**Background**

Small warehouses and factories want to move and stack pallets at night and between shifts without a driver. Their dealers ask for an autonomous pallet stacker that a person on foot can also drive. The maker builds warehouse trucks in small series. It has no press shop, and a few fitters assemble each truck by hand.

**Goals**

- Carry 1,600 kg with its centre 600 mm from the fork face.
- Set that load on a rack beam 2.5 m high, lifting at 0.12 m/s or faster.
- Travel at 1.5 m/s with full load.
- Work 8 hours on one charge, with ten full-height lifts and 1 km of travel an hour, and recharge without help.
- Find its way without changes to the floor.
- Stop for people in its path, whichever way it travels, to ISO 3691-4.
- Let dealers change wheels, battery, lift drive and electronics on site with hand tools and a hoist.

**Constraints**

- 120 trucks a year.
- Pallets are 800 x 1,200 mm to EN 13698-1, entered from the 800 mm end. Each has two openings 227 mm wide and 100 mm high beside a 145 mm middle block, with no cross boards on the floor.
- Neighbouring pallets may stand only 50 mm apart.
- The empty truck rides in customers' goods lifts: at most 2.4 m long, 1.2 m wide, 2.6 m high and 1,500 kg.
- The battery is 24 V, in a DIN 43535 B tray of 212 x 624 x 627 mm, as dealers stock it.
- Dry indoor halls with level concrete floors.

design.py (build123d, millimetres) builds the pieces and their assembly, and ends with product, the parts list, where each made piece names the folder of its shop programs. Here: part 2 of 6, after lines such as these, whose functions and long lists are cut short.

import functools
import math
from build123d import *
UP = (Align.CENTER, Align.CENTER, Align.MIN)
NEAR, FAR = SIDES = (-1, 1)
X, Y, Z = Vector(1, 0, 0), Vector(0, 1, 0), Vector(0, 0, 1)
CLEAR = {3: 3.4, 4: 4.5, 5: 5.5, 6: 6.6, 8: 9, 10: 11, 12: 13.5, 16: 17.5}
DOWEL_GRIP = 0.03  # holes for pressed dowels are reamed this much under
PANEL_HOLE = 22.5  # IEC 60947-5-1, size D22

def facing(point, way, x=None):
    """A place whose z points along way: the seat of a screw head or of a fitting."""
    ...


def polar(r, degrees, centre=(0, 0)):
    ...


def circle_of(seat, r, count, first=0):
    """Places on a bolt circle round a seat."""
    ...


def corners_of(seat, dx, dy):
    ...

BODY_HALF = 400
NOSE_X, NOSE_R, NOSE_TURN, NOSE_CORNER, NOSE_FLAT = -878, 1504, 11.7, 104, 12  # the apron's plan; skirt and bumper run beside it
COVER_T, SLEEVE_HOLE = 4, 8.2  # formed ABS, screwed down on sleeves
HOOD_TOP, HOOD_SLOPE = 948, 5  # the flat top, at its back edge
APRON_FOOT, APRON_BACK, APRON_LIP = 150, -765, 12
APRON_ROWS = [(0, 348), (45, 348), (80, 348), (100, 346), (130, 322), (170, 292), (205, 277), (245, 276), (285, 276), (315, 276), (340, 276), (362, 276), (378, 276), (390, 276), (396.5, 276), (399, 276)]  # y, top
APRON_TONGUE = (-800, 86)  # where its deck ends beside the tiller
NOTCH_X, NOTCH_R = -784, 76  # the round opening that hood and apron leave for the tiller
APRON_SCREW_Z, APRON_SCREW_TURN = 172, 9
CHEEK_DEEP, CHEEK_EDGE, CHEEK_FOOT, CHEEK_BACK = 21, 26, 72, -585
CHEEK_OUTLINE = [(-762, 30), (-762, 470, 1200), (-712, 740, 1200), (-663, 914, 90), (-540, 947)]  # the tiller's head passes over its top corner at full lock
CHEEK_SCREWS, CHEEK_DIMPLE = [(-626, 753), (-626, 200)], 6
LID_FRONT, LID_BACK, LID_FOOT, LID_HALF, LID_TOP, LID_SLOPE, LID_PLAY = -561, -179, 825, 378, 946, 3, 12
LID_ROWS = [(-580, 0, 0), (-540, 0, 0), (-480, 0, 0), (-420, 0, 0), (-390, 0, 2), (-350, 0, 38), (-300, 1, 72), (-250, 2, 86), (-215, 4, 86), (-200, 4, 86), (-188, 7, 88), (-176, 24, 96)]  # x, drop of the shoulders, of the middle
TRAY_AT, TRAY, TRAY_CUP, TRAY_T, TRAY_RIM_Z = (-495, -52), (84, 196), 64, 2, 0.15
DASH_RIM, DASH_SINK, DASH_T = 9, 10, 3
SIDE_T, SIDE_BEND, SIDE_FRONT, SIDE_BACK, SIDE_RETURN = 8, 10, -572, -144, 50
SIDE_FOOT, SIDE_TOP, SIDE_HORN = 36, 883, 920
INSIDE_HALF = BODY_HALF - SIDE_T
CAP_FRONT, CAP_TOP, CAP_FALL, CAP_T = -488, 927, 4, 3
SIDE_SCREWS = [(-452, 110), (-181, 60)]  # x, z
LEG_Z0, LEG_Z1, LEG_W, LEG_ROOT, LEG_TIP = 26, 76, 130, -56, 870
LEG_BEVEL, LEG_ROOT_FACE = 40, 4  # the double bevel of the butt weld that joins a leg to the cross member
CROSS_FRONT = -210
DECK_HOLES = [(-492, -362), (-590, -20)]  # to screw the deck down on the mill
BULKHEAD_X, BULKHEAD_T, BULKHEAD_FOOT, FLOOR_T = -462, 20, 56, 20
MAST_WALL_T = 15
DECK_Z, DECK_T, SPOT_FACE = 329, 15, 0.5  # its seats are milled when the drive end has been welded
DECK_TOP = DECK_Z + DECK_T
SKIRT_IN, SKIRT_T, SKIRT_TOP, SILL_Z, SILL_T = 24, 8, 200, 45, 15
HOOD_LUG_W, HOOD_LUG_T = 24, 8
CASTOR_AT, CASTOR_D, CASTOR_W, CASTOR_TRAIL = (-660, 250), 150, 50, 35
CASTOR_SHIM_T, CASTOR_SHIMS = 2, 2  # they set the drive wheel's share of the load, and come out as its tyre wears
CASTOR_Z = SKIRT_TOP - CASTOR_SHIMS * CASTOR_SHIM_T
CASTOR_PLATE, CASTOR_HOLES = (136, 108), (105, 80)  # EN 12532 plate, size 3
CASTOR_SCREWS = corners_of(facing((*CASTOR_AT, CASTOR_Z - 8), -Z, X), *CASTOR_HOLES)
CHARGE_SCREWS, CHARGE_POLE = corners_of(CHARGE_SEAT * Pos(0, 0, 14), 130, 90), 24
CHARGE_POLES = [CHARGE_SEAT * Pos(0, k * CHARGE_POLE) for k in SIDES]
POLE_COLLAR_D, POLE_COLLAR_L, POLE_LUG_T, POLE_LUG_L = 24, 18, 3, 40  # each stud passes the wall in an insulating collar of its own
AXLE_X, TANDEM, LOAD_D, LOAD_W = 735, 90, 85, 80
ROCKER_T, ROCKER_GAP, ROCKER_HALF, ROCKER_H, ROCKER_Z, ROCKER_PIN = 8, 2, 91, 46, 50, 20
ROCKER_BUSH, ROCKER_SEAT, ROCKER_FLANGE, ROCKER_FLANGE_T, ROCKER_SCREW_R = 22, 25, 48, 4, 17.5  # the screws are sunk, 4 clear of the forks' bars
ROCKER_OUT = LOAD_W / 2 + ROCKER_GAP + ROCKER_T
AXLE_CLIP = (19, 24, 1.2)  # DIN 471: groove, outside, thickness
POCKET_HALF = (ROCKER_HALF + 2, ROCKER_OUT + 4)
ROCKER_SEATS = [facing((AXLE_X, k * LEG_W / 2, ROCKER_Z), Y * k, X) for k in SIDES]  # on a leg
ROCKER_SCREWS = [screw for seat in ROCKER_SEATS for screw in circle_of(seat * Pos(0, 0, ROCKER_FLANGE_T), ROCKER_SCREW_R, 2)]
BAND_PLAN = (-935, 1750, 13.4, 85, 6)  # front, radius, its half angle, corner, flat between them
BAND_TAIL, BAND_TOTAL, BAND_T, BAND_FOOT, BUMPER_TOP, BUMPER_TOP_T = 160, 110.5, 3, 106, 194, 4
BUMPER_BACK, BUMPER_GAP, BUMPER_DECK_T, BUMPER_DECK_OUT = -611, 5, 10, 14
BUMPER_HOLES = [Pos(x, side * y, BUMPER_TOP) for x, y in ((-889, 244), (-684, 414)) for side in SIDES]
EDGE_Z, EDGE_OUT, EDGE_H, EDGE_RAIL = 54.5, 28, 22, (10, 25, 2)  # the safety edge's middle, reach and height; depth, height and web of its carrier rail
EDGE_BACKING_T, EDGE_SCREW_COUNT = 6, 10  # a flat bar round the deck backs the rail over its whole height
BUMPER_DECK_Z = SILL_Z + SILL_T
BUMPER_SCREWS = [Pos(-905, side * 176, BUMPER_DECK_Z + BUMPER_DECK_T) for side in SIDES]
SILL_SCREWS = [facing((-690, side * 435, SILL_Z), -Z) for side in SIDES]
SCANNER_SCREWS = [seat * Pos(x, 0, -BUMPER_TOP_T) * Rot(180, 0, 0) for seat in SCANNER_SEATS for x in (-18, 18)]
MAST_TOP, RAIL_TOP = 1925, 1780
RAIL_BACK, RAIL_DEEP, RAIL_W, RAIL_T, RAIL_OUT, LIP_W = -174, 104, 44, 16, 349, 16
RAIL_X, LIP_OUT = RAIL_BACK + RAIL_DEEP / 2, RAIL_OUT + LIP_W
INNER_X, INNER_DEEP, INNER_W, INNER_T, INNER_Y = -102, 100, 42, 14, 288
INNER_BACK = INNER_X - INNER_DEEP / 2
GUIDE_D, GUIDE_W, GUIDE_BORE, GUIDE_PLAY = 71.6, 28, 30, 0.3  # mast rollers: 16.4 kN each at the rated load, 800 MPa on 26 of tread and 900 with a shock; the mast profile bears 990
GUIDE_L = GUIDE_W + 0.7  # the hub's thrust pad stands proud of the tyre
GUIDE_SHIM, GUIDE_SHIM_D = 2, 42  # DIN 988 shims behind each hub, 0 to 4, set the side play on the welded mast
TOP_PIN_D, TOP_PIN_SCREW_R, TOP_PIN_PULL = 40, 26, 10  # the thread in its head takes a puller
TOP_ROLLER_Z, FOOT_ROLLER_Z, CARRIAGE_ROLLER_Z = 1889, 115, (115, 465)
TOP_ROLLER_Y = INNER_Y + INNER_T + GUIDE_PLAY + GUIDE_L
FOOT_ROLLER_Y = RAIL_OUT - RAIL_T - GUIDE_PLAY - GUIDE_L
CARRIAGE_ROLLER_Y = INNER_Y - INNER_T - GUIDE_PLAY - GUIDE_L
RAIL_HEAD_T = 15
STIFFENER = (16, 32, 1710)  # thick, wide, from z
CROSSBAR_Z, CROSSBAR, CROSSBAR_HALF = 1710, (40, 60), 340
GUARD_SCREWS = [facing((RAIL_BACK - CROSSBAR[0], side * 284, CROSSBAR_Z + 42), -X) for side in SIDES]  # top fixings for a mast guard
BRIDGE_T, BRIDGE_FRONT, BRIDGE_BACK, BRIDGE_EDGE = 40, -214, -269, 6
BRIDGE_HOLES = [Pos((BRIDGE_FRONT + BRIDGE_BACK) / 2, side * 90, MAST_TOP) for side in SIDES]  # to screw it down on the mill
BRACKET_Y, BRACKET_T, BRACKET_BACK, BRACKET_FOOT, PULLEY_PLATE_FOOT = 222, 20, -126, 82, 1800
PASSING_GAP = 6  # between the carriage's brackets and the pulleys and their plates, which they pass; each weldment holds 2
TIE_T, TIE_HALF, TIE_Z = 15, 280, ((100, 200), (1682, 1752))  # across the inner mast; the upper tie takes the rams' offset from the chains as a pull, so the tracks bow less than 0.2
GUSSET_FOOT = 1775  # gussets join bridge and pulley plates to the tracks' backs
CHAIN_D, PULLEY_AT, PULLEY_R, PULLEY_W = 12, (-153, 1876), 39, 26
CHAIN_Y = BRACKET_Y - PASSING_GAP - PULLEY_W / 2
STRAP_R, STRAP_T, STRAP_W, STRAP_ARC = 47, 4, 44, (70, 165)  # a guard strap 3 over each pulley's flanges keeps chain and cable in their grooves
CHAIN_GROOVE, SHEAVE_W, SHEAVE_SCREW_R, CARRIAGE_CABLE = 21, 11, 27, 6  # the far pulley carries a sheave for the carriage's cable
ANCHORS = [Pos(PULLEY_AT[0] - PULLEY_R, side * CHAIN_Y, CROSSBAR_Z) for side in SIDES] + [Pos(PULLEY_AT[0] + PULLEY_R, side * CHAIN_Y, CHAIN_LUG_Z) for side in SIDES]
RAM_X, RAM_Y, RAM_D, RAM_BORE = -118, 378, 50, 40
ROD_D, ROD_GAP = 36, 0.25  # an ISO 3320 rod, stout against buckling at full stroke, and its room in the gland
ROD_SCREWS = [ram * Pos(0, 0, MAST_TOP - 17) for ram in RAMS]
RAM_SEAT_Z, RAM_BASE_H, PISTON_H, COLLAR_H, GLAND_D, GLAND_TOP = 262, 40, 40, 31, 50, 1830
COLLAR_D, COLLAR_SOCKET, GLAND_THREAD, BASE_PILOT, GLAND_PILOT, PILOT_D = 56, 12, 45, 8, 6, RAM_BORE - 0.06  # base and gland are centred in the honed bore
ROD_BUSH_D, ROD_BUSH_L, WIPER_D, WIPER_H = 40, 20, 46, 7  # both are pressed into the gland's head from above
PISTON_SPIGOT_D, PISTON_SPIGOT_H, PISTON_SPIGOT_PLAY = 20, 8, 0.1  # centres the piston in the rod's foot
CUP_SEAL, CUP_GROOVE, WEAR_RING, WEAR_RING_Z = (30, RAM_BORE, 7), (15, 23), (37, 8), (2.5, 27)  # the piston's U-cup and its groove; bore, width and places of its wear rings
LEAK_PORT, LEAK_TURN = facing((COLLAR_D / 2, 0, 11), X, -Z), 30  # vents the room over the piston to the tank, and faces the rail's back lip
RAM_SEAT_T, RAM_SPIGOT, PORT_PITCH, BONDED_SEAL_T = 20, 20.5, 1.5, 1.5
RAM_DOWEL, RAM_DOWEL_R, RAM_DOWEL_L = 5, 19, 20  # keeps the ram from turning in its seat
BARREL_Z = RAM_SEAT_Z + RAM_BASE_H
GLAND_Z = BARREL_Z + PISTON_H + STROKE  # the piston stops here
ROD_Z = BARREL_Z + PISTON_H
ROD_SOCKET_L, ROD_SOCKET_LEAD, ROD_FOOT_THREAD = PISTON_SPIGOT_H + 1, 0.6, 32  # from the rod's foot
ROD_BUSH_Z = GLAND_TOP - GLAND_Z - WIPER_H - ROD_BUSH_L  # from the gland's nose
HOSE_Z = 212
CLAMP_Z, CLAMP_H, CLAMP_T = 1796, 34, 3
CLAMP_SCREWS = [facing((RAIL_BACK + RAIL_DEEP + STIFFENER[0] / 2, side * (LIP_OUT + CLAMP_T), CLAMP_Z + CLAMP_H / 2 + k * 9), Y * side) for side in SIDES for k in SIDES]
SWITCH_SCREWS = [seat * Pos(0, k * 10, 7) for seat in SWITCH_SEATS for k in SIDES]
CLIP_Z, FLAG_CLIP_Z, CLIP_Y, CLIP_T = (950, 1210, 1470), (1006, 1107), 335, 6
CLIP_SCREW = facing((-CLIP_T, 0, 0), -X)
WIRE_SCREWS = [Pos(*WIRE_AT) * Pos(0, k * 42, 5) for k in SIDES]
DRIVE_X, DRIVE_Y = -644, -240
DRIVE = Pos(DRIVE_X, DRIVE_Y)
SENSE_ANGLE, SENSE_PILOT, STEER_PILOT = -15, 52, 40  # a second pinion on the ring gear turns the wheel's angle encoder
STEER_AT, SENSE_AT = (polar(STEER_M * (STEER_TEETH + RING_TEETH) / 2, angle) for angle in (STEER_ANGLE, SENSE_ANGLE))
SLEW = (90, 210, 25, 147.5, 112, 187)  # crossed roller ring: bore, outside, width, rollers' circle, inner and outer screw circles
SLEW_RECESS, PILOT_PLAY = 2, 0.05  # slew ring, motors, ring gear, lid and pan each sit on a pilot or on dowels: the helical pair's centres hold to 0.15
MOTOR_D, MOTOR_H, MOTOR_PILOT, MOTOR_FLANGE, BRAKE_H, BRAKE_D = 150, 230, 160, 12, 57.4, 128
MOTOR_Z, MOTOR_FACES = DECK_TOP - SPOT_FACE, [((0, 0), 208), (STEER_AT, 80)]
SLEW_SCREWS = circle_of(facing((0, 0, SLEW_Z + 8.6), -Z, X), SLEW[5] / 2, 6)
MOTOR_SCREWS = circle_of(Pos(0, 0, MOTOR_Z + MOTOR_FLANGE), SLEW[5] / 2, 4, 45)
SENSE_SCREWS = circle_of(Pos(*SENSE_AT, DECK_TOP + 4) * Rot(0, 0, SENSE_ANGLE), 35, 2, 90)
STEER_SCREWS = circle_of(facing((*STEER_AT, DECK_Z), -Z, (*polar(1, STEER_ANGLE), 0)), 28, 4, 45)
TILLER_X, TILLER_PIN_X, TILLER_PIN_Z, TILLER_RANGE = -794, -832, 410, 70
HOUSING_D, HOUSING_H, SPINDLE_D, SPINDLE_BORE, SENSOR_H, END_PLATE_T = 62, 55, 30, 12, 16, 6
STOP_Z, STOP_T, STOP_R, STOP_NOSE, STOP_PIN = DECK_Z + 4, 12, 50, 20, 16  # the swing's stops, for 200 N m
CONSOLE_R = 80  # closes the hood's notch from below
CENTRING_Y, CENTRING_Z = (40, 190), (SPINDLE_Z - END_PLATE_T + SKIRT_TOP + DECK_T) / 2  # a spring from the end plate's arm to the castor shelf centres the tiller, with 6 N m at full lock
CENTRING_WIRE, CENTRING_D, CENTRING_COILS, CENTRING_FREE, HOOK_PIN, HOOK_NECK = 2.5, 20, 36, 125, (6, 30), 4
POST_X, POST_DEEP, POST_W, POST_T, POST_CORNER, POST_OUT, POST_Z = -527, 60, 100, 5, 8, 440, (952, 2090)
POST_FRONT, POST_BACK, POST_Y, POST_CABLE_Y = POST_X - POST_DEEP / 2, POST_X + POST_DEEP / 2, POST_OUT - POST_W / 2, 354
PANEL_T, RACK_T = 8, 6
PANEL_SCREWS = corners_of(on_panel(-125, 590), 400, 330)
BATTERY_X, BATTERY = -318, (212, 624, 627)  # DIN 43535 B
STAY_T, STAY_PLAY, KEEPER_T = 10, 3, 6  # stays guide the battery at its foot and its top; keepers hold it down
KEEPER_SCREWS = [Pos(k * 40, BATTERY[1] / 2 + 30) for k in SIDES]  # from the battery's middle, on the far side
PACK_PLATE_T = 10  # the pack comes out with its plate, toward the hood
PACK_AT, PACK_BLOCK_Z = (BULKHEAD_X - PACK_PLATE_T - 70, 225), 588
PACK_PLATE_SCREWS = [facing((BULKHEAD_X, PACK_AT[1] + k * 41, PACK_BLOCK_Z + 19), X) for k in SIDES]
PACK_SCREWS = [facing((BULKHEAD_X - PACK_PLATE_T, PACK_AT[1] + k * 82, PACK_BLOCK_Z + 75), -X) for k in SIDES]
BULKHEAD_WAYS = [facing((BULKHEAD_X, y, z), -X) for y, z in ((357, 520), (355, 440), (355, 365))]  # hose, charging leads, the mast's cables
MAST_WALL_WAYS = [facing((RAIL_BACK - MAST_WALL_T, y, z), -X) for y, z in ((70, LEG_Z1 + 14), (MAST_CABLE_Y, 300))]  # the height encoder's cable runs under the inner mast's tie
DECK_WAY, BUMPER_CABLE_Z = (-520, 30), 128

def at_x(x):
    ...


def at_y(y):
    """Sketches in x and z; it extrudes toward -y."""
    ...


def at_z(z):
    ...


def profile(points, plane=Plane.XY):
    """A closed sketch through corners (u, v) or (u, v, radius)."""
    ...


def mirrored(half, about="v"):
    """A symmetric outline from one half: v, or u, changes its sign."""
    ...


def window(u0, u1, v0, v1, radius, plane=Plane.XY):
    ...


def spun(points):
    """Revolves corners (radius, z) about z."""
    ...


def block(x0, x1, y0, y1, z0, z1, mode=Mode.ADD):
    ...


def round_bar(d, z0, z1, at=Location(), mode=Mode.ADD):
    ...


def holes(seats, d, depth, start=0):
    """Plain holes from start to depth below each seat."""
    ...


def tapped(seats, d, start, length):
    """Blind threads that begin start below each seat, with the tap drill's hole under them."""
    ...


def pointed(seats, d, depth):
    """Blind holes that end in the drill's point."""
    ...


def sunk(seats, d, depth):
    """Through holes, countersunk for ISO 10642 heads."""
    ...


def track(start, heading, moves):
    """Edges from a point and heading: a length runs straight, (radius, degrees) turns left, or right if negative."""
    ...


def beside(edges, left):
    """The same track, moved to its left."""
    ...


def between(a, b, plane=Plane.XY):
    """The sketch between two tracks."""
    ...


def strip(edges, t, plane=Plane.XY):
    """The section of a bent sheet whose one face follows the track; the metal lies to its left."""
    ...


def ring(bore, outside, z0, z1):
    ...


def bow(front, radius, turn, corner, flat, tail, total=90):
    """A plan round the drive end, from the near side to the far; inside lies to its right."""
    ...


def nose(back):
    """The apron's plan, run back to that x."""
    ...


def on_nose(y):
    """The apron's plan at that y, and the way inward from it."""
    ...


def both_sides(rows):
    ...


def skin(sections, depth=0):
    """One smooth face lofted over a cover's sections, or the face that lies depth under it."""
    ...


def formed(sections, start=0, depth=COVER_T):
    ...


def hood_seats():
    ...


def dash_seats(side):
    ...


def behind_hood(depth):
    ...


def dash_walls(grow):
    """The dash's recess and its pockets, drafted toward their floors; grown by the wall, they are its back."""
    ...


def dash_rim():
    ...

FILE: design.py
def make_dash():
    """A rim that is glued on the hood, a sunk face and four pockets."""
    with BuildPart() as dash:
        add([dash_rim(), *(wall & behind_hood(-1.5) for wall in dash_walls(DASH_T))])
        add(dash_walls(0), mode=Mode.SUBTRACT)
        holes(dash_seats(NEAR) + dash_seats(FAR), PANEL_HOLE, 4)
    return dash.part


def apron_sections():
    sections = []
    for y, top in both_sides(APRON_ROWS):
        point, inward = on_nose(y)
        lip = [point + inward * run for run in (9, 20)]
        deck = lip + [Vector(x, lip[1].Y) for x in (max(lip[1].X + 10, APRON_BACK - 10), APRON_BACK + 45)]
        wall = [point + Z * z for z in (APRON_FOOT - 15, top - 60, top - 24, top - 9)]
        sections.append(wall + [p + Z * (top + 0.06 * (p.X - point.X)) for p in deck])
    return sections


def apron_opening():
    """What is routed out of the apron's deck: all but a lip, and a tongue round the tiller."""
    lip = beside(nose(APRON_BACK + 60), -APRON_LIP)
    room = Face(Wire([*lip, Edge.make_line(lip[0].position_at(0), lip[-1].position_at(1))]))
    tongue = window(-900, APRON_TONGUE[0], -APRON_TONGUE[1], APRON_TONGUE[1], 4) - Pos(NOTCH_X, 0) * Face(Wire.make_circle(NOTCH_R))
    opening = (room - tongue).face()
    return opening.fillet_2d(10, opening.vertices().filter_by(lambda v: abs(abs(v.Y) - APRON_TONGUE[1]) < 0.1 and v.X < -850))


def apron_seats():
    return [Pos(NOSE_X + NOSE_R, 0, APRON_SCREW_Z) * Rot(0, 0, side * APRON_SCREW_TURN) * facing((-NOSE_R, 0, 0), -X) for side in SIDES]


def make_apron():
    with BuildPart() as apron:
        add(formed(apron_sections))
        block(-900, APRON_BACK, -410, 410, APRON_FOOT, 400, Mode.INTERSECT)
        extrude(Pos(0, 0, 255) * apron_opening(), 110, Z, mode=Mode.SUBTRACT)
        holes(apron_seats(), CLEAR[6], 8, -4)
    return apron.part


def cheek_seats(side):
    return [facing((x, side * (BODY_HALF - CHEEK_DIMPLE), z), Y * side, X) for x, z in CHEEK_SCREWS]


def cheek_body(inset):
    """The far cheek as a solid pillow, or what lies inset under its face."""
    outline = profile(CHEEK_OUTLINE + [(CHEEK_OUTLINE[-1][0], CHEEK_OUTLINE[0][1])], at_y(BODY_HALF - inset))
    with BuildPart() as pillow:
        extrude(offset(outline, -inset, mode=Mode.PRIVATE) if inset else outline, 40, -Y)
        rim = pillow.faces().sort_by(Axis.Y)[-1].edges()
        fillet([e for e in rim if e.center().X < CHEEK_BACK and e.center().Z > CHEEK_FOOT], CHEEK_EDGE - inset)
        with Locations(*[seat * Pos(0, 0, -inset) for seat in cheek_seats(FAR)]):
            Cone(8 + 0.52 * inset, 15 + 0.52 * inset, CHEEK_DIMPLE + 4, align=UP, mode=Mode.SUBTRACT)
        fillet([edge for wire in pillow.faces().sort_by(Axis.Y)[-1].inner_wires() for edge in wire.edges()], COVER_T + 1 - inset)
    return pillow.part


def make_cheek(side):
    with BuildPart() as cheek:
        add(cheek_body(0))
        add(cheek_body(COVER_T), mode=Mode.SUBTRACT)
        block(-800, CHEEK_BACK, BODY_HALF - CHEEK_DEEP, BODY_HALF + 1, CHEEK_FOOT, 1000, Mode.INTERSECT)
        holes(cheek_seats(FAR), SLEEVE_HOLE, 8, -2)
        if side == NEAR:
            mirror(about=Plane.XZ, mode=Mode.REPLACE)
    return cheek.part


def lid_top(x):
    return LID_TOP - (x - LID_FRONT) * math.tan(math.radians(LID_SLOPE))


def lid_sections():
    sections, foot = [], LID_FOOT - 15
    for x, shoulder, middle in LID_ROWS:
        high, low = lid_top(x) - shoulder, lid_top(x) - middle
        half = [(0, low), (150, low), (235, low), (262, 0.6 * low + 0.4 * high), (292, high), (320, high), (358, high), (LID_HALF - 6, high - 2), (LID_HALF - 3, high - 21), (LID_HALF + 1, foot)]
        sections.append([(x, y, z) for y, z in both_sides(half)])
    return sections[::-1]


def tray_seat():
    return Pos(*TRAY_AT, lid_top(TRAY_AT[0])) * Rot(0, LID_SLOPE, 0)


def tray_window(grow):
    x, y = TRAY_AT
    return window(x - TRAY[0] / 2 - grow, x + TRAY[0] / 2 + grow, y - TRAY[1] / 2 - grow, y + TRAY[1] / 2 + grow, 20 + grow, at_z(LID_TOP + 10))


def lid_body(inset):
    """The lid as a solid, or what lies inset under its face."""
    with BuildPart() as body:
        add(Solid.extrude(skin(lid_sections, inset), Z * -200))
        extrude(window(-620, LID_BACK - inset, inset - LID_HALF - 4, LID_HALF + 4 - inset, 26 - inset, at_z(LID_FOOT - inset)), 140, taper=1.5, mode=Mode.INTERSECT)
    return body.part


def post_notch(side):
    """Room to tilt the lid past the posts."""
    return window(*sorted((side * (POST_OUT - POST_W - 6), side * BODY_HALF)), LID_FOOT - 14, LID_TOP + 14, 10, at_x(POST_BACK + LID_PLAY))


def make_lid():
    with BuildPart() as lid:
        add(lid_body(0))
        add(lid_body(COVER_T), mode=Mode.SUBTRACT)
        block(-630, LID_FRONT, -390, 390, 800, 1000, Mode.SUBTRACT)
        extrude(tray_window(0), -40, mode=Mode.SUBTRACT)
        for side in SIDES:
            extrude(post_notch(side), 100, -X, mode=Mode.SUBTRACT)
    return lid.part


def tray_well(inset):
    """The tray's well and cup from the rim down, or the room inset in them."""
    half_x, half_y = (size / 2 - 1.5 - inset for size in TRAY)
    with BuildPart() as well:
        extrude(window(-half_x, half_x, -half_y, half_y, 19 - inset, at_z(TRAY_RIM_Z + inset)), 11, -Z, taper=2)
        extrude(Pos(0, 42, TRAY_RIM_Z + inset) * Face(Wire.make_circle(TRAY_CUP / 2 + TRAY_T - inset)), 55, -Z, taper=2)
    return well.part


def tray_rim():
    return Solid.extrude(window(-TRAY[0] / 2 - 5, TRAY[0] / 2 + 5, -TRAY[1] / 2 - 5, TRAY[1] / 2 + 5, 25, at_z(TRAY_RIM_Z)), Z * TRAY_T)


def make_tray():
    """The lid's tray and cup holder, glued in by its rim."""
    with BuildPart() as tray:
        add([tray_rim(), tray_well(0)])
        add(tray_well(TRAY_T), mode=Mode.SUBTRACT)
    return tray.part


# ================================================================ chassis
def side_seats():
    return [facing((x, side * BODY_HALF, z), Y * side) for side in SIDES for x, z in SIDE_SCREWS]


def make_side_wall(side):
    outer = SIDE_BEND + SIDE_T
    plan = track((SIDE_BACK, BODY_HALF), 180, [SIDE_BACK - SIDE_FRONT - outer, (outer, 90), SIDE_RETURN - outer])
    with BuildPart() as wall:
        extrude(strip(plan, SIDE_T, at_z(SIDE_FOOT)), SIDE_HORN - SIDE_FOOT)
        block(CAP_FRONT, SIDE_BACK, INSIDE_HALF, BODY_HALF, SIDE_TOP, SIDE_HORN, Mode.SUBTRACT)
        sunk(side_seats()[2:], 8, SIDE_T)
        holes(post_seats()[2:], 12, 30)
        if side == FAR:
            holes(CHARGE_SCREWS, 6, 30)
            holes(CHARGE_POLES, POLE_COLLAR_D + 2, SIDE_T)
        else:
            mirror(about=Plane.XZ, mode=Mode.REPLACE)
    return wall.part


def make_side_cap(side):
    """The trim on a side wall; its top falls toward the mast."""
    top = Plane(origin=(CAP_FRONT - 10, 0, CAP_TOP), x_dir=Y, z_dir=(*polar(1, -CAP_FALL)[:1], 0, polar(1, -CAP_FALL)[1]))
    with BuildPart() as cap:
        extrude(strip(track((BODY_HALF, -60), 90, [54, (6, 90), 14]), CAP_T, top), 400)
        block(CAP_FRONT + 1, SIDE_BACK, 370, 410, SIDE_TOP, 950, Mode.INTERSECT)
        if side == NEAR:
            mirror(about=Plane.XZ, mode=Mode.REPLACE)
    return cap.part


def make_cross_member():
    with BuildPart() as member:
        extrude(profile(mirrored([(CROSS_FRONT, INSIDE_HALF), (-90, INSIDE_HALF), (LEG_ROOT, 355)]), at_z(LEG_Z0)), LEG_Z1 - LEG_Z0)
        tapped(side_seats()[1::2], 8, SIDE_T, 20)
        tapped(WIRE_SCREWS, 5, 5, 14)
    return member.part


def leg_root():
    """The corners (x, z) of the leg's bevelled end."""
    middle = (LEG_Z0 + LEG_Z1) / 2
    return [(LEG_ROOT + LEG_BEVEL, LEG_Z0), (LEG_ROOT, middle - LEG_ROOT_FACE / 2), (LEG_ROOT, middle + LEG_ROOT_FACE / 2), (LEG_ROOT + LEG_BEVEL, LEG_Z1)]


def make_leg(bevelled=True):
    """Its root is welded through from both sides and ground flush."""
    long, wide = POCKET_HALF
    with BuildPart() as leg:
        extrude(profile(mirrored([(LEG_ROOT, LEG_W / 2), (LEG_TIP - 35, LEG_W / 2, 30), (LEG_TIP, 30, 15)]), at_z(LEG_Z0)), LEG_Z1 - LEG_Z0)
        extrude(window(AXLE_X - long, AXLE_X + long, -wide, wide, 0, at_z(LEG_Z0)), LEG_Z1 - LEG_Z0, mode=Mode.SUBTRACT)
        holes(ROCKER_SEATS, ROCKER_SEAT, LEG_W / 2)
        holes(ROCKER_SCREWS, 5, LEG_W / 2)
        if bevelled:
            extrude(profile([*leg_root(), (LEG_TIP, LEG_Z1), (LEG_TIP, LEG_Z0)], at_y(LEG_W)), 2 * LEG_W, mode=Mode.INTERSECT)
    return leg.part


def make_rocker():
    """About its pin, in the truck's directions."""
    with BuildPart() as rocker:
        extrude(profile(mirrored([(ROCKER_HALF, -ROCKER_H / 2 - 3), (ROCKER_HALF, ROCKER_H / 2 - 3)], "u"), at_y(ROCKER_T / 2)), ROCKER_T)
        holes([facing((0, ROCKER_T, 0), Y)], ROCKER_BUSH, 2 * ROCKER_T)
        holes([facing((k * TANDEM / 2, ROCKER_T, LOAD_D / 2 - ROCKER_Z), Y) for k in SIDES], 20.1, 2 * ROCKER_T)
    return rocker.part


def make_rocker_pin():
    """Its flange is screwed to the leg, and its shoulder guides the rocker."""
    r, seat, rim, t = ROCKER_PIN / 2 - 0.02, ROCKER_SEAT / 2 - 0.02, ROCKER_FLANGE / 2, ROCKER_FLANGE_T
    shoulder, length = LEG_W / 2 - ROCKER_OUT - 0.5, LEG_W / 2 - ROCKER_OUT + ROCKER_T
    with BuildPart() as pin:
        spun([(0, -length), (r - 0.6, -length), (r, 0.6 - length), (r, -shoulder), (seat - 0.5, -shoulder), (seat, 0.5 - shoulder), (seat, 0), (rim, 0), (rim, t - 0.5), (rim - 0.5, t), (0, t)])
        sunk(circle_of(Pos(0, 0, t), ROCKER_SCREW_R, 2), 5, t)
    return pin.part


def make_load_axle():
    """It slides into the rockers, and circlips keep them on it."""
    r, root, groove = 10.005, AXLE_CLIP[0] / 2, ROCKER_OUT + 0.1  # 6204 bearings, k5
    with BuildPart() as axle:
        spun(mirrored([(r, groove), (root, groove), (root, groove + 1.3), (r, groove + 1.3), (r, groove + 2.4), (r - 0.6, groove + 3), (0, groove + 3)]))
    return axle.part


def make_load_roller():
    half, seat = LOAD_W / 2, 46.98 / 2  # 47 N7 for 6204 bearings
    with BuildPart() as roller:
        spun(mirrored([(19, half - 14), (seat, half - 14), (seat, half), (LOAD_D / 2, half, 3)]))
    return roller.part


def make_floor():
    with BuildPart() as floor:
        block(BULKHEAD_X + BULKHEAD_T, CROSS_FRONT, -INSIDE_HALF, INSIDE_HALF, LEG_Z1 - FLOOR_T, LEG_Z1)
    return floor.part


def make_battery_stay():
    """Welded to side wall and bulkhead, round one end of the battery; about the battery's middle."""
    half, x, y = BATTERY_X - BULKHEAD_X - BULKHEAD_T, BATTERY[0] / 2 + STAY_PLAY, BATTERY[1] / 2 + STAY_PLAY
    with BuildPart() as stay:
        extrude(profile(mirrored([(x, y, 4), (x, y - 25, 4), (half, y - 25), (half, INSIDE_HALF)], "u")), -STAY_T)
        holes(KEEPER_SCREWS, 10, STAY_T)
    return stay.part


def make_battery_keeper():
    with BuildPart() as keeper:
        extrude(window(-60, 60, BATTERY[1] / 2 - 16, BATTERY[1] / 2 + 48, 6), KEEPER_T)
        holes(KEEPER_SCREWS, CLEAR[10], 0, -KEEPER_T)
    return keeper.part

def make_pack_plate():
    y, z = PACK_AT[1], PACK_BLOCK_Z
    with BuildPart() as plate:
        extrude(window(y - 100, y + 100, z - 4, z + 120, 8, at_x(BULKHEAD_X)), -PACK_PLATE_T)
        holes(PACK_SCREWS, CLEAR[10], PACK_PLATE_T)
        sunk(PACK_PLATE_SCREWS, 10, PACK_PLATE_T)
    return plate.part


def make_bulkhead():
    with BuildPart() as wall:
        extrude(window(-INSIDE_HALF, INSIDE_HALF, BULKHEAD_FOOT, LID_FOOT - 0.1, 0, at_x(BULKHEAD_X)), BULKHEAD_T)
        extrude(window(DRIVE_Y - 80, DRIVE_Y + 80, 226, 298, 12, at_x(BULKHEAD_X)), BULKHEAD_T, mode=Mode.SUBTRACT)  # the gear case swings in here
        extrude(window(-90, 90, LID_FOOT - 50, LID_FOOT + 30, 15, at_x(BULKHEAD_X)), BULKHEAD_T, mode=Mode.SUBTRACT)  # battery leads
        holes(BULKHEAD_WAYS, 36, BULKHEAD_T)
        holes(PACK_SCREWS, 10, PACK_PLATE_T + BULKHEAD_T)
        holes(PANEL_SCREWS, 8, PANEL_T + BULKHEAD_T)
        tapped(side_seats()[::2], 8, SIDE_T, 20)
    return wall.part


def make_mast_wall():
    with BuildPart() as wall:
        notch = [(INSIDE_HALF, HOSE_Z - 45), (LIP_OUT, HOSE_Z - 45, 8), (LIP_OUT, HOSE_Z + 25, 8), (INSIDE_HALF, HOSE_Z + 25)]
        extrude(profile(mirrored([(INSIDE_HALF, LEG_Z1), *notch, (INSIDE_HALF, LID_FOOT - 0.1)], "u"), at_x(RAIL_BACK)), -MAST_WALL_T)
        holes(MAST_WALL_WAYS, 20, MAST_WALL_T)
    return wall.part


def deck_seats():
    """Centre and diameter of the pilots of traction motor, steering motor and angle encoder."""
    return [(DRIVE * Pos(*at, DECK_TOP), d + PILOT_PLAY) for at, d in (((0, 0), MOTOR_PILOT), (STEER_AT, STEER_PILOT), (SENSE_AT, SENSE_PILOT))]


def make_deck(stock=0):
    """Carries the drive unit, the steering motor and the tiller's console. With stock in its seats it is the blank, as it is welded in."""
    edge = INSIDE_HALF - SIDE_RETURN - 4
    outline = [(BULKHEAD_X, -INSIDE_HALF), (BULKHEAD_X, INSIDE_HALF), (SIDE_FRONT + 24, INSIDE_HALF), (SIDE_FRONT + 24, edge, 8), (-620, edge, 20), (-620, 70, 20), (-676, 50, 20), (-676, -110, 30),
               (DRIVE_X - 116, DRIVE_Y + 50, 60), (DRIVE_X - 116, DRIVE_Y - 60, 60), (DRIVE_X - 40, DRIVE_Y - 122, 60), (SIDE_FRONT - 30, DRIVE_Y - 112, 20), (SIDE_FRONT - 6, -edge, 8), (SIDE_FRONT + 24, -edge, 8), (SIDE_FRONT + 24, -INSIDE_HALF)]
    with BuildPart() as deck:
        extrude(profile(outline, at_z(DECK_Z)), DECK_T)
        for seat, d in deck_seats():
            holes([seat], d - stock, DECK_T)
        if not stock:
            round_bar(SLEW[1] + PILOT_PLAY, DECK_Z, DECK_Z + SLEW_RECESS, DRIVE, Mode.SUBTRACT)
            for at, d in MOTOR_FACES:
                round_bar(d, MOTOR_Z, DECK_TOP, DRIVE * Pos(*at), Mode.SUBTRACT)
        holes([DRIVE * seat for seat in SLEW_SCREWS + MOTOR_SCREWS], 8, 40)
        holes([DRIVE * seat for seat in SENSE_SCREWS], 5, 40)
        holes([Pos(*p, DECK_TOP) for p in DECK_HOLES], CLEAR[8], DECK_T)
        holes([DRIVE * seat for seat in STEER_SCREWS], CLEAR[5], DECK_T)
        holes([Pos(*DECK_WAY, DECK_TOP)], 40, DECK_T)
    return deck.part


def make_console():
    with BuildPart() as console:
        extrude(profile(mirrored([(-626, 46, 8), (-676, 46, 20), (NOTCH_X + 50, CONSOLE_R, 60), (NOTCH_X - CONSOLE_R, CONSOLE_R, CONSOLE_R - 1)]), at_z(DECK_Z)), -DECK_T)
        holes([Pos(TILLER_X, 0, DECK_Z)], HOUSING_D + 0.4, DECK_T)
        holes([Pos(*p, DECK_Z) for p in swing_stops()], STOP_PIN - DOWEL_GRIP, DECK_T)
    return console.part


def make_skirt():
    with BuildPart() as skirt:
        extrude(strip(beside(nose(SIDE_FRONT), -SKIRT_IN - SKIRT_T), SKIRT_T, at_z(BUMPER_DECK_Z)), SKIRT_TOP - BUMPER_DECK_Z)
        holes(apron_seats(), 6, SKIRT_IN + SKIRT_T + 2)
        holes([facing((NOSE_X, 0, BUMPER_CABLE_Z), -X)], 24, SKIRT_IN + SKIRT_T + 2)
    return skirt.part


def make_sill():
    with BuildPart() as sill:
        extrude(between(beside(bow(*BAND_PLAN, 130, 100), 2), beside(nose(BUMPER_BACK - 30), -SKIRT_IN - SKIRT_T), at_z(SILL_Z)), SILL_T)
        holes(BUMPER_SCREWS, 10, 30)
        holes(SILL_SCREWS, CLEAR[10], SILL_T)
    return sill.part


def make_castor_shelf():
    edge = INSIDE_HALF - SIDE_RETURN - 4
    outline = [(BULKHEAD_X, 170), (BULKHEAD_X, INSIDE_HALF), (SIDE_FRONT + 24, INSIDE_HALF), (SIDE_FRONT + 24, edge, 8), (SIDE_FRONT - 90, edge, 8), (SIDE_FRONT - 90, 372), (-745, 372, 60), (-815, 310, 60), (-838, 170)]
    with BuildPart() as shelf:
        extrude(profile(outline, at_z(SKIRT_TOP)), DECK_T)
        holes(CASTOR_SCREWS, 10, 30)
        holes([Pos(TILLER_X, CENTRING_Y[1], SKIRT_TOP + DECK_T)], HOOK_PIN[0], DECK_T)
    return shelf.part


def castor_pad(t):
    extrude(window(-CASTOR_PLATE[0] / 2, CASTOR_PLATE[0] / 2, -CASTOR_PLATE[1] / 2, CASTOR_PLATE[1] / 2, 12), -t)
    holes(corners_of(Location(), *CASTOR_HOLES), CLEAR[10], t)


def make_castor_shim():
    with BuildPart() as shim:
        castor_pad(CASTOR_SHIM_T)
    return shim.part


def make_castor_plate():
    with BuildPart() as plate:
        castor_pad(8)
        round_bar(70, -8, -20)
    return plate.part


def make_castor_fork():
    """Below the swivel; the wheel trails toward +x."""
    axle = CASTOR_D / 2 - CASTOR_Z
    with BuildPart() as fork:
        spun([(0, -20.1), (35.1, -20.1), (35.1, -16), (42, -16), (42, -34), (0, -34)])
        for y in (-CASTOR_W / 2 - 1, CASTOR_W / 2 + 7):
            extrude(profile([(-26, -30), (26, -30), (CASTOR_TRAIL + 28, axle - 18, 18), (CASTOR_TRAIL - 18, axle - 18, 18)], at_y(y)), 6)
        round_bar(20, -CASTOR_W / 2 - 7, CASTOR_W / 2 + 7, facing((CASTOR_TRAIL, 0, axle), Y))
    return fork.part


def make_castor_wheel():
    with BuildPart() as wheel:
        spun(mirrored([(10.04, CASTOR_W / 2 + 0.8), (24, CASTOR_W / 2 + 0.8), (30, 10), (56, 10), (60, CASTOR_W / 2), (CASTOR_D / 2, CASTOR_W / 2, 5)]))
    return wheel.part


def make_cheek_lug():
    """Under a cheek's screw; x runs toward the side wall."""
    with BuildPart() as lug:
        reach = SIDE_FRONT - CHEEK_SCREWS[0][0]
        extrude(profile(mirrored([(-18, 16, 8), (reach, 16)])), -SIDE_T)
        holes([Location()], 6, SIDE_T)
    return lug.part


def make_hood_lug(reach):
    """Under a screw of the hood; x runs toward the piece that it is welded to."""
    with BuildPart() as lug:
        extrude(profile(mirrored([(-HOOD_LUG_W / 2, HOOD_LUG_W / 2, 8), (reach, HOOD_LUG_W / 2)])), -HOOD_LUG_T)
        holes([Location()], 6, HOOD_LUG_T)
    return lug.part


def lug_reach(seat, piece):
    """The length at which a lug under that screw meets the piece."""
    reach = 20
    for _ in range(3):
        reach += (seat * Pos(0, 0, -COVER_T - 0.05) * make_hood_lug(reach)).distance_to(piece)
    return round(reach, 2)


def hood_reach():
    return lug_reach(hood_seats()[1], make_hood_bar())


def ledge_reach():
    return lug_reach(hood_seats()[3] * Rot(0, 0, -90), make_console())


def make_hood_bar():
    half = BODY_HALF - SIDE_RETURN
    with BuildPart() as bar:
        extrude(profile(mirrored([(half, SIDE_HORN - 36, 3), (half, HOOD_TOP - 17.5, 3), (half - 72, HOOD_TOP - 6, 100)], "u"), at_x(SIDE_FRONT)), SIDE_T)
    return bar.part


# ================================================================ bumper
def bumper_inside(gap):
    return beside(nose(BUMPER_BACK), gap)


def band_plan():
    return bow(*BAND_PLAN, BAND_TAIL, BAND_TOTAL)


def deck_plan():
    return beside(bow(*BAND_PLAN, 130, 100), BUMPER_DECK_OUT)


def make_bumper_deck():
    with BuildPart() as deck:
        extrude(between(beside(deck_plan(), -EDGE_BACKING_T), bumper_inside(2), at_z(BUMPER_DECK_Z)), BUMPER_DECK_T)
        sunk(BUMPER_SCREWS, 10, BUMPER_DECK_T)
        holes(SILL_SCREWS, 10, SILL_T + BUMPER_DECK_T)
    return deck.part


def on_edge(share, out=0):
    """The place at that share of the safety edge's length, so far out from its backing."""
    line = Wire(deck_plan())
    outward = Z.cross(line.tangent_at(share))
    return facing(line.position_at(share) + outward * out + Z * EDGE_Z, outward, Z)


def edge_seats():
    return [on_edge(0.02 + 0.96 * k / (EDGE_SCREW_COUNT - 1), EDGE_RAIL[2]) for k in range(EDGE_SCREW_COUNT)]


def edge_band(start, end, high, mode=Mode.ADD):
    """A band at the safety edge's height, from start to end out from its backing."""
    extrude(strip(beside(deck_plan(), start), end - start, at_z(EDGE_Z)), high / 2, both=True, mode=mode)


def make_edge_backing():
    foot = EDGE_Z - EDGE_RAIL[1] / 2
    with BuildPart() as backing:
        extrude(strip(beside(deck_plan(), -EDGE_BACKING_T), EDGE_BACKING_T, at_z(foot)), BUMPER_DECK_Z + BUMPER_DECK_T - foot)
        holes(edge_seats(), 4, EDGE_RAIL[2] + EDGE_BACKING_T + 1)
    return backing.part


def make_edge_rail():
    deep, high, web = EDGE_RAIL
    with BuildPart() as rail:
        edge_band(0, deep, high)
        edge_band(web, deep - 1.5, high - 3, Mode.SUBTRACT)
        edge_band(deep - 2, deep + 1, high - 12, Mode.SUBTRACT)
        holes(edge_seats(), CLEAR[4], web + 1, -1)
    return rail.part


def make_bumper_back():
    """Its corners stay open; the scanners go in there."""
    foot = BUMPER_DECK_Z + BUMPER_DECK_T
    with BuildPart() as back:
        extrude(strip(bumper_inside(BUMPER_GAP)[3:4], BAND_T, at_z(foot)), BUMPER_TOP - BUMPER_TOP_T - foot)
        holes([facing((NOSE_X, 0, BUMPER_CABLE_Z), X)], 24, 12)
    return back.part


def make_bumper_cheek():
    with BuildPart() as cheek:
        extrude(window(-735, BUMPER_BACK, BUMPER_DECK_Z + BUMPER_DECK_T, BUMPER_TOP - BUMPER_TOP_T, 0, at_y(BAND_T / 2)), BAND_T)
    return cheek.part


def make_bumper_band():
    with BuildPart() as band:
        extrude(strip(beside(band_plan(), -BAND_T), BAND_T, at_z(BAND_FOOT)), BUMPER_TOP - BUMPER_TOP_T - BAND_FOOT)
    return band.part


def make_bumper_top():
    with BuildPart() as top:
        extrude(between(band_plan(), bumper_inside(2), at_z(BUMPER_TOP)), -BUMPER_TOP_T)
        holes([Pos(0, 0, BUMPER_TOP) * seat for seat in BUMPER_SCREWS], 22, BUMPER_TOP)
        sunk(SCANNER_SCREWS, 4, BUMPER_TOP_T)
        holes(BUMPER_HOLES, 5, BUMPER_TOP_T)
    return top.part


def make_safety_edge():
    """A pressure-sensitive rubber profile; its T foot is drawn into the carrier rail, over the screws' heads."""
    deep, high, web = EDGE_RAIL
    with BuildPart() as edge:
        edge_band(deep, EDGE_OUT, EDGE_H)
        rim = [e for e in edge.edges().filter_by(Plane.XY) if min(e.center(CenterOf.GEOMETRY).sub(o.position_at(0.5)).cross(Z).length for o in beside(deck_plan(), EDGE_OUT)) < 1]
        fillet(rim, 8)
        edge_band(deep - 1.5, deep, high - 12)
        edge_band(web + 2.5, deep - 1.5, high - 3)
    return edge.part


def make_low_scanner():
    """Hangs from the bumper's top, with its window in the slot."""
    with BuildPart() as scanner:
        spun([(0, 0), (29, 0), (29, 80), (22, 84), (17, 116), (0, 116)])
        holes([Pos(x, 0) * Rot(180, 0, 0) for x in (-18, 18)], 4, 10)
    return scanner.part


# ================================================================ mast
def channel(deep, wide, t, z0, z1):
    """A channel along z with its back on y = 0, open toward +y."""
    return extrude(profile(mirrored([(deep / 2, 0), (deep / 2, wide), (deep / 2 - t, wide), (deep / 2 - t, t)], "u"), at_z(z0)), z1 - z0)


def make_outer_rail():
    with BuildPart() as rail:
        channel(RAIL_DEEP, RAIL_W, RAIL_T, LEG_Z1, RAIL_TOP)
    return rail.part


def make_rail_lip():
    """Its outer face lies toward -y."""
    with BuildPart() as lip:
        block(-RAIL_T / 2, RAIL_T / 2, -LIP_W, 0, LEG_Z1, RAIL_TOP)
        tapped([facing((0, -LIP_W, seat.position.Z), -Y) for seat in SWITCH_SCREWS], 5, 0, 10)
    return lip.part


def make_rail_head():
    """Carries a top roller; about the roller's pin."""
    back, front = INNER_BACK + 2 - INNER_X, RAIL_BACK + RAIL_DEEP - INNER_X
    with BuildPart() as head:
        extrude(profile([(RAIL_BACK + RAIL_T - INNER_X, RAIL_TOP - TOP_ROLLER_Z), (front, RAIL_TOP - TOP_ROLLER_Z), (front, MAST_TOP - TOP_ROLLER_Z), (back, MAST_TOP - TOP_ROLLER_Z, 4), (back, RAIL_TOP - TOP_ROLLER_Z + 25, 30)], at_y(RAIL_HEAD_T / 2)), RAIL_HEAD_T)
        holes([facing((0, RAIL_T, 0), Y)], TOP_PIN_D, 2 * RAIL_T)
        holes([facing((0, RAIL_T, k * TOP_PIN_SCREW_R), Y) for k in SIDES], 5, 2 * RAIL_T)
    return head.part


def make_stiffener():
    thick, wide, foot = STIFFENER
    with BuildPart() as bar:
        block(-thick / 2, thick / 2, -wide, 0, foot, MAST_TOP)
        tapped([facing((0, 0, seat.position.Z), Y) for seat in CLAMP_SCREWS[:2]], 6, 0, 14)
    return bar.part


def make_top_pin():
    """It slides into the rail head and, g6, into the roller, which its long nose finds; its shoulder backs the roller's shims."""
    r, body = GUIDE_BORE / 2 - 0.01, TOP_PIN_D / 2 - 0.015
    shoulder, reach = RAIL_OUT - TOP_ROLLER_Y - GUIDE_SHIM, RAIL_OUT - TOP_ROLLER_Y + GUIDE_W - 2
    with BuildPart() as pin:
        spun([(0, -reach), (r - 1.5, -reach), (r, 4 - reach), (r, -shoulder), (body - 0.6, -shoulder), (body, 0.6 - shoulder), (body, 0), (31, 0), (31, 4.5), (30.5, 5), (0, 5)])
        holes([Pos(0, k * TOP_PIN_SCREW_R, 5) for k in SIDES], CLEAR[5], 5)
        tapped([Pos(0, 0, 5)], TOP_PIN_PULL, 0, 15)
    return pin.part


def make_crossbar():
    with BuildPart() as bar:
        block(RAIL_BACK - CROSSBAR[0], RAIL_BACK, -CROSSBAR_HALF, CROSSBAR_HALF, CROSSBAR_Z, CROSSBAR_Z + CROSSBAR[1])
        holes(ANCHORS[:2], 12.5, 0, -CROSSBAR[1])
        tapped(GUARD_SCREWS, 6, 0, 14)
    return bar.part


def make_guard_clip():
    with BuildPart() as clip:
        extrude(window(-14, 14, -11, 11, 2, at_x(0)), -CLIP_T)
        holes([CLIP_SCREW], 4, CLIP_T)
    return clip.part


def make_flag_plate():
    with BuildPart() as plate:
        extrude(window(-352, -241, 1020, 1093, 3, at_x(RAIL_BACK)), -3)
        holes([facing((RAIL_BACK, -CLIP_Y, z), X) for z in (1034, 1056, 1079)], 5, 3)
    return plate.part


def make_finger_guard():
    with BuildPart() as guard:
        extrude(profile([(140, LID_FOOT), (266, LID_FOOT), (266, 905), (140, 905, 14)], at_x(RAIL_BACK)), -3)
        with BuildSketch(at_x(RAIL_BACK)):
            with Locations((207.5, 860)):
                with GridLocations(15, 15, 4, 4):
                    Rectangle(10, 10)
            with Locations((162.5, 837.5)):
                with GridLocations(15, 15, 2, 1):
                    Rectangle(10, 10)
            with Locations((157, 862), (157, 882)):
                Circle(2.5)
            with Locations((256, 846)):
                SlotOverall(20, 4, 90)
        extrude(amount=-3, mode=Mode.SUBTRACT)
    return guard.part


def make_inner_rail(foot):
    with BuildPart() as rail:
        channel(INNER_DEEP, INNER_W, INNER_T, foot, MAST_TOP)
    return rail.part


def make_inner_tie(low, high):
    with BuildPart() as tie:
        block(INNER_BACK - TIE_T, INNER_BACK, -TIE_HALF, TIE_HALF, low, high)
    return tie.part


def make_bridge_gusset():
    """On the far track's back, under the bridge and against the pulley plate; about its own mid plane."""
    inner, top = BRACKET_Y + BRACKET_T, MAST_TOP - BRIDGE_T
    with BuildPart() as gusset:
        extrude(profile([(inner, top), (TIE_HALF, top), (TIE_HALF, GUSSET_FOOT, 8), (inner + 20, GUSSET_FOOT, 8), (inner, PULLEY_PLATE_FOOT)], at_x(0)), TIE_T / 2, both=True)
    return gusset.part


def bridge_outline():
    tab = BRACKET_Y + BRACKET_T
    return profile(mirrored([(BRIDGE_BACK, 279, 40), (-206, RAM_Y + 22, 25), (RAM_X + 22, RAM_Y + 22, 21), (RAM_X + 22, RAM_Y - 22, 21), (RAIL_BACK, RAM_Y - 22, 14), (RAIL_BACK, 312, 14),
                             (INNER_BACK, INNER_Y), (INNER_BACK, tab), (BRIDGE_FRONT, tab)]), at_z(MAST_TOP))


def on_bridge_rim(x, y):
    """Whether that place of the bridge's outline has a rounded top edge: all but where it meets tracks and pulley plates."""
    return abs(y) > INNER_Y + 1 or x < BRIDGE_FRONT - 1


def make_bridge():
    with BuildPart() as bridge:
        extrude(bridge_outline(), -BRIDGE_T)
        fillet([e for e in bridge.faces().sort_by(Axis.Z)[-1].edges() if on_bridge_rim(e.center().X, e.center().Y)], BRIDGE_EDGE)
        holes(ROD_SCREWS, CLEAR[16], BRIDGE_T)
        holes(ROD_SCREWS, 26, 0, -17)
        holes(BRIDGE_HOLES, CLEAR[8], BRIDGE_T)
    return bridge.part


def make_pulley_plate():
    with BuildPart() as plate:
        extrude(profile([(BRIDGE_FRONT, MAST_TOP), (BRIDGE_FRONT, MAST_TOP - BRIDGE_T), (-186, MAST_TOP - BRIDGE_T - 20, 10), (-186, PULLEY_PLATE_FOOT), (BRACKET_BACK - PASSING_GAP, PULLEY_PLATE_FOOT), (BRACKET_BACK - PASSING_GAP, MAST_TOP, 8)], at_y(BRACKET_T / 2)), BRACKET_T)
        holes([facing((PULLEY_AT[0], BRACKET_T, PULLEY_AT[1]), Y)], GUIDE_BORE + 0.3, 2 * BRACKET_T)
    return plate.part


def make_stub(shoulder, spigot):
    """A roller's stub: welded at z = 0, with a spigot in the plate where that has a hole."""
    r, top = GUIDE_BORE / 2, shoulder + GUIDE_SHIM + GUIDE_W - 4
    root = [(0, -spigot), (r - 1, -spigot), (r, 1 - spigot), (r, 0)] if spigot else [(0, 0)]
    with BuildPart() as stub:
        spun([*root, (21, 0), (21, shoulder), (r + 0.01, shoulder), (r + 0.01, top - 1), (r - 1, top), (0, top)])
    return stub.part


def make_foot_stub():
    return make_stub(FOOT_ROLLER_Y - GUIDE_SHIM - INNER_Y, 0)


def make_carriage_stub():
    return make_stub(CARRIAGE_ROLLER_Y - GUIDE_SHIM - BRACKET_Y - BRACKET_T, 16)


def make_guide_tyre():
    with BuildPart() as tyre:
        spun([(23.05, 0), (GUIDE_D / 2, 0, 1), (GUIDE_D / 2, GUIDE_W, 1), (23.05, GUIDE_W), (23.05, 22), (25.05, 20), (25.05, 8), (23.05, 6)])
    return tyre.part


def make_guide_hub():
    with BuildPart() as hub:
        spun([(GUIDE_BORE / 2, 0), (23, 0), (23, 6), (25, 8), (25, 20), (23, 22), (23, GUIDE_L), (GUIDE_BORE / 2, GUIDE_L)])
    return hub.part


def make_pulley_stub():
    r, shoulder = GUIDE_BORE / 2, BRACKET_Y - CHAIN_Y - PULLEY_W / 2 - 0.1
    groove, run = shoulder + PULLEY_W + 0.2, r - 0.025  # DIN 471 groove for 30
    with BuildPart() as stub:
        spun([(0, 4 - BRACKET_T), (r - 1, 4 - BRACKET_T), (r, 5 - BRACKET_T), (r, 0), (21, 0), (21, shoulder), (run, shoulder), (run, groove), (14.3, groove), (14.3, groove + 1.6), (run, groove + 1.6), (run, groove + 4), (run - 1, groove + 5), (0, groove + 5)])
    return stub.part


def make_pulley():
    root, half = PULLEY_R - CHAIN_D / 2, PULLEY_W / 2
    with BuildPart() as pulley:
        spun(mirrored([(17, half - 0.6), (17.6, half), (43, half), (44, half - 1), (44, CHAIN_GROOVE / 2), (root, CHAIN_GROOVE / 2)]))
        tapped(circle_of(Pos(0, 0, half), SHEAVE_SCREW_R, 3, 30), 4, 0, 11)
    return pulley.part


def make_chain_guard():
    """About the pulley's axis and its own mid plane."""
    first, last = STRAP_ARC
    with BuildPart() as strap:
        extrude(strip(track(polar(STRAP_R, last), last - 90, [(STRAP_R, first - last)]), STRAP_T, at_y(0)), STRAP_W / 2, both=True)
    return strap.part


def make_sheave():
    """It runs the cable on the chain's pitch circle, so that both keep step."""
    root = PULLEY_R - CARRIAGE_CABLE / 2
    with BuildPart() as sheave:
        spun([(20, 0), (44, 0), (44, 2), (root, 2, 3), (root, SHEAVE_W - 2, 3), (44, SHEAVE_W - 2), (44, SHEAVE_W), (20, SHEAVE_W)])
        holes(circle_of(Pos(0, 0, SHEAVE_W), SHEAVE_SCREW_R, 3, 30), CLEAR[4], SHEAVE_W)
    return sheave.part


def make_chain_anchor():
    """An M12 anchor bolt with the first links of its leaf chain; z = 0 is the face that its nut bears on."""
    with BuildPart() as anchor:
        round_bar(12, -55, 100)
        block(-7, 7, -9, 9, 98, 110)
        for z, ys in ((112, (-7.5, -1.5, 4.5)), (124, (-4.5, 1.5))):
            for y in ys:
                with BuildSketch(at_y(y + 3)):
                    with Locations((0, z)):
                        SlotOverall(25, 12, 90)
                extrude(amount=3)
        round_bar(5, -9, 9, facing((0, 0, 118), Y))
    return anchor.part


# ================================================================ rams
def make_ram_seat():
    """About the ram, whose spigot stands in its hole; the rail's web lies toward -y. It is let in between the rail's lips and welded round three sides, with 5 of throat."""
    web, back, front = RAIL_OUT - RAM_Y, RAIL_BACK + RAIL_T - RAM_X, RAIL_BACK + RAIL_DEEP - RAIL_T - RAM_X
    with BuildPart() as seat:
        extrude(profile([(back, web), (front, web), (front, web + LIP_W), (25, 26, 24), (-25, 26, 22), (-25, 0, 6), (back, web + LIP_W)]), RAM_SEAT_T / 2, both=True)
        holes([Pos(0, 0, RAM_SEAT_T / 2)], 26.6, RAM_SEAT_T)
        holes([Pos(0, -RAM_DOWEL_R, RAM_SEAT_T / 2)], CLEAR[RAM_DOWEL], RAM_SEAT_T)
    return seat.part

def make_ram_base():
    """The spigot stands proud of its seat, so that the valve seals on the port's face. The piston leaves 10 cm3 under it, so the first strokes flush the air out."""
    r, pilot, shoulder, port = RAM_D / 2, PILOT_D / 2, RAM_BASE_H - BASE_PILOT, facing((0, 0, -RAM_SPIGOT), -Z)
    with BuildPart() as base:
        spun([(0, -RAM_SPIGOT), (12, -RAM_SPIGOT), (13, 1 - RAM_SPIGOT), (13, 0), (r - 3, 0), (r, 3), (r, shoulder - 4), (r - 4, shoulder), (pilot, shoulder), (pilot, RAM_BASE_H - 1), (pilot - 1, RAM_BASE_H), (0, RAM_BASE_H)])
        holes([port], 16, 20)  # ISO 9974-1, M16 x 1.5
        holes([port], 16 - PORT_PITCH, RAM_SPIGOT + RAM_BASE_H)
        holes([facing((0, -RAM_DOWEL_R, 0), -Z)], RAM_DOWEL - DOWEL_GRIP, RAM_DOWEL_L / 2 + 2)
    return base.part


def make_ram_barrel():
    r, foot, top = RAM_BORE / 2, BARREL_Z - BASE_PILOT, GLAND_Z + GLAND_PILOT
    with BuildPart() as barrel:
        spun([(r, foot), (RAM_D / 2, foot), (RAM_D / 2, top), (r + 1, top), (r, top - 1)])
    return barrel.part


def make_ram_collar(bore=GLAND_THREAD):
    """Slipped over the barrel and welded; z = 0 is the gland's nose. The seal clears the thread, M45 x 1.5, and a 20 degree cone leads it into the bore."""
    r, socket, foot, core = COLLAR_D / 2, RAM_D / 2 + 0.1, GLAND_PILOT - COLLAR_SOCKET, (GLAND_THREAD - PORT_PITCH) / 2
    thread = [(core, 12), (bore / 2, 12)] if bore > 2 * core else []
    with BuildPart() as collar:
        spun([(socket, foot), (r - 1, foot), (r, foot + 1), (r, COLLAR_H - 1), (r - 1, COLLAR_H), (bore / 2, COLLAR_H), *thread[::-1], (core, GLAND_PILOT + 4), (core - 1.5, GLAND_PILOT), (socket, GLAND_PILOT)])
        holes([LEAK_PORT], 5, COLLAR_D / 4)
    return collar.part


def make_ram_gland():
    """Its nose centres it in the barrel and stops the piston."""
    top, nose, r = GLAND_TOP - GLAND_Z, PILOT_D / 2, GLAND_THREAD / 2
    bore, seat, wiper, step = ROD_D / 2 + ROD_GAP, ROD_BUSH_D / 2, WIPER_D / 2, top - WIPER_H
    with BuildPart() as gland:
        spun([(bore, 0), (nose - 0.5, 0), (nose, 0.5), (nose, 14), (r - 1, 14), (r, 15), (r, COLLAR_H - 3), (r - 1.5, COLLAR_H - 3), (r - 1.5, COLLAR_H), (GLAND_D / 2, COLLAR_H), (GLAND_D / 2, top - 0.5), (GLAND_D / 2 - 0.5, top),
              (wiper + 0.3, top), (wiper, top - 0.8), (wiper, step), (seat + 0.3, step), (seat, step - 0.8), (seat, ROD_BUSH_Z), (bore, ROD_BUSH_Z)])
        holes([facing((k * GLAND_D / 2, 0, (COLLAR_H + ROD_BUSH_Z) / 2), X * k) for k in SIDES], 5, 4)  # for a DIN 1810 B hook spanner, below the bush's seat
        holes([LEAK_PORT], 3, COLLAR_D / 2)
    return gland.part


def make_piston():
    """It runs on its wear rings, 0.2 clear of the bore. The rod stands on its top face, whose rim meets the gland's nose."""
    r, spigot, top = RAM_BORE / 2 - 0.2, (PISTON_SPIGOT_D - PISTON_SPIGOT_PLAY) / 2, PISTON_H + PISTON_SPIGOT_H
    groove = lambda root, z0, z1: [(r, z0), (root / 2, z0), (root / 2, z1), (r, z1)]
    lower, upper = (groove(WEAR_RING[0], z, z + WEAR_RING[1] + 0.2) for z in WEAR_RING_Z)
    with BuildPart() as piston:
        spun([(10, 0), (r - 1, 0), (r, 1), *lower, *groove(CUP_SEAL[0], *CUP_GROOVE), *upper, (r, PISTON_H - 0.3), (r - 0.3, PISTON_H),
              (spigot, PISTON_H), (spigot, top - 1), (spigot - 1, top), (6.5, top), (6.5, 14), (10, 14)])
    return piston.part


def make_piston_seal():
    """A U-cup, stretched onto its groove; its heel lies on z = 0 and its lips look down, toward the oil. The outer lip is drawn free: the bore squeezes the section by 11%."""
    bore, outside, high = CUP_SEAL
    r, o, middle, lip = bore / 2, outside / 2, (bore + outside) / 4, 0.6
    with BuildPart() as seal:
        spun([(r + 0.35, 0), (r + 0.1, -0.4), (r + 0.25, -2.8), (r, 1.3 - high), (r + 0.6, -high), (middle - 1, -high), (middle, -3.9, 0.5),
              (middle + 1.6, -high), (o, -high), (o + lip, 1.3 - high), (o - 0.1, -2.8), (o - 0.1, -0.4), (o - 0.35, 0)])
    return seal.part


def make_wear_ring():
    """Its gap lets it open over the piston."""
    bore, wide = WEAR_RING
    with BuildPart() as band:
        add(ring(bore, RAM_BORE - 0.04, 0, wide))
        block(0, RAM_BORE, -1, 1, 0, wide, Mode.SUBTRACT)
    return band.part


def make_leak_elbow():
    """A push-in elbow on an M5 stud; its tube leaves along x."""
    with BuildPart() as elbow:
        round_bar(5, -4, 0)
        round_bar(9, 0, 13)
        round_bar(10, 0, 17, facing((0, 0, 8), X))
        round_bar(2, -4, 8, mode=Mode.SUBTRACT)
        round_bar(4, -1, 17, facing((0, 0, 8), X), Mode.SUBTRACT)
    return elbow.part


def make_ram_rod():
    top, foot = MAST_TOP - BRIDGE_T, facing((0, 0, ROD_Z), -Z)
    with BuildPart() as rod:
        round_bar(ROD_D, ROD_Z, top)
        tapped([Pos(0, 0, top)], 16, 0, 32)
        tapped([foot], 12, 0, ROD_FOOT_THREAD)
        pointed([foot], PISTON_SPIGOT_D, ROD_SOCKET_L)
        chamfer(rod.faces().sort_by(Axis.Z)[0].inner_wires()[0].edges(), ROD_SOCKET_LEAD)
    return rod.part


def make_burst_valve():
    """A hose-burst valve with a swivel elbow; its nipple looks toward -x."""
    level = HOSE_Z - RAM_SEAT_Z + RAM_SPIGOT
    with BuildPart() as valve:
        round_bar(16, 0, 14)
        with BuildSketch():
            RegularPolygon(16, 6, major_radius=False)
        extrude(amount=-10)
        round_bar(20, level - 10, -10)
        round_bar(14, 0, 24, facing((0, 0, level), -X))
        round_bar(7, level - 3, 14, mode=Mode.SUBTRACT)
        round_bar(7, 0, 24, facing((0, 0, level), -X), Mode.SUBTRACT)
    return valve.part


def make_ram_clamp():
    """A P-shaped strap round the far gland, about the ram and its own mid height."""
    r, rise, bend = GLAND_D / 2 + 0.2, 55, 5
    tail = RAIL_BACK + RAIL_DEEP + STIFFENER[0] + 2 - RAM_X
    foot, touch = LIP_OUT - RAM_Y, polar(r, 90 - rise)
    slope = (touch[1] - foot - (bend + CLAMP_T) * (1 - math.cos(math.radians(rise)))) / math.sin(math.radians(rise))
    flat = tail - touch[0] - slope * math.cos(math.radians(rise)) - (bend + CLAMP_T) * math.sin(math.radians(rise))
    with BuildPart() as clamp:
        extrude(strip(track((tail, foot), 180, [flat, (bend + CLAMP_T, -rise), slope, (r, 265)]), -CLAMP_T), CLAMP_H / 2, both=True)
        holes([facing((seat.position.X - RAM_X, foot + CLAMP_T, seat.position.Z - CLAMP_Z - CLAMP_H / 2), Y) for seat in CLAMP_SCREWS[:2]], CLEAR[6], CLAMP_T)
    return clamp.part


def make_mast_switch():
    with BuildPart() as switch:
        extrude(window(-8, 32, -18, 18, 2), 7)
        holes([Pos(0, k * 10, 7) for k in SIDES], CLEAR[5], 7)
    return switch.part
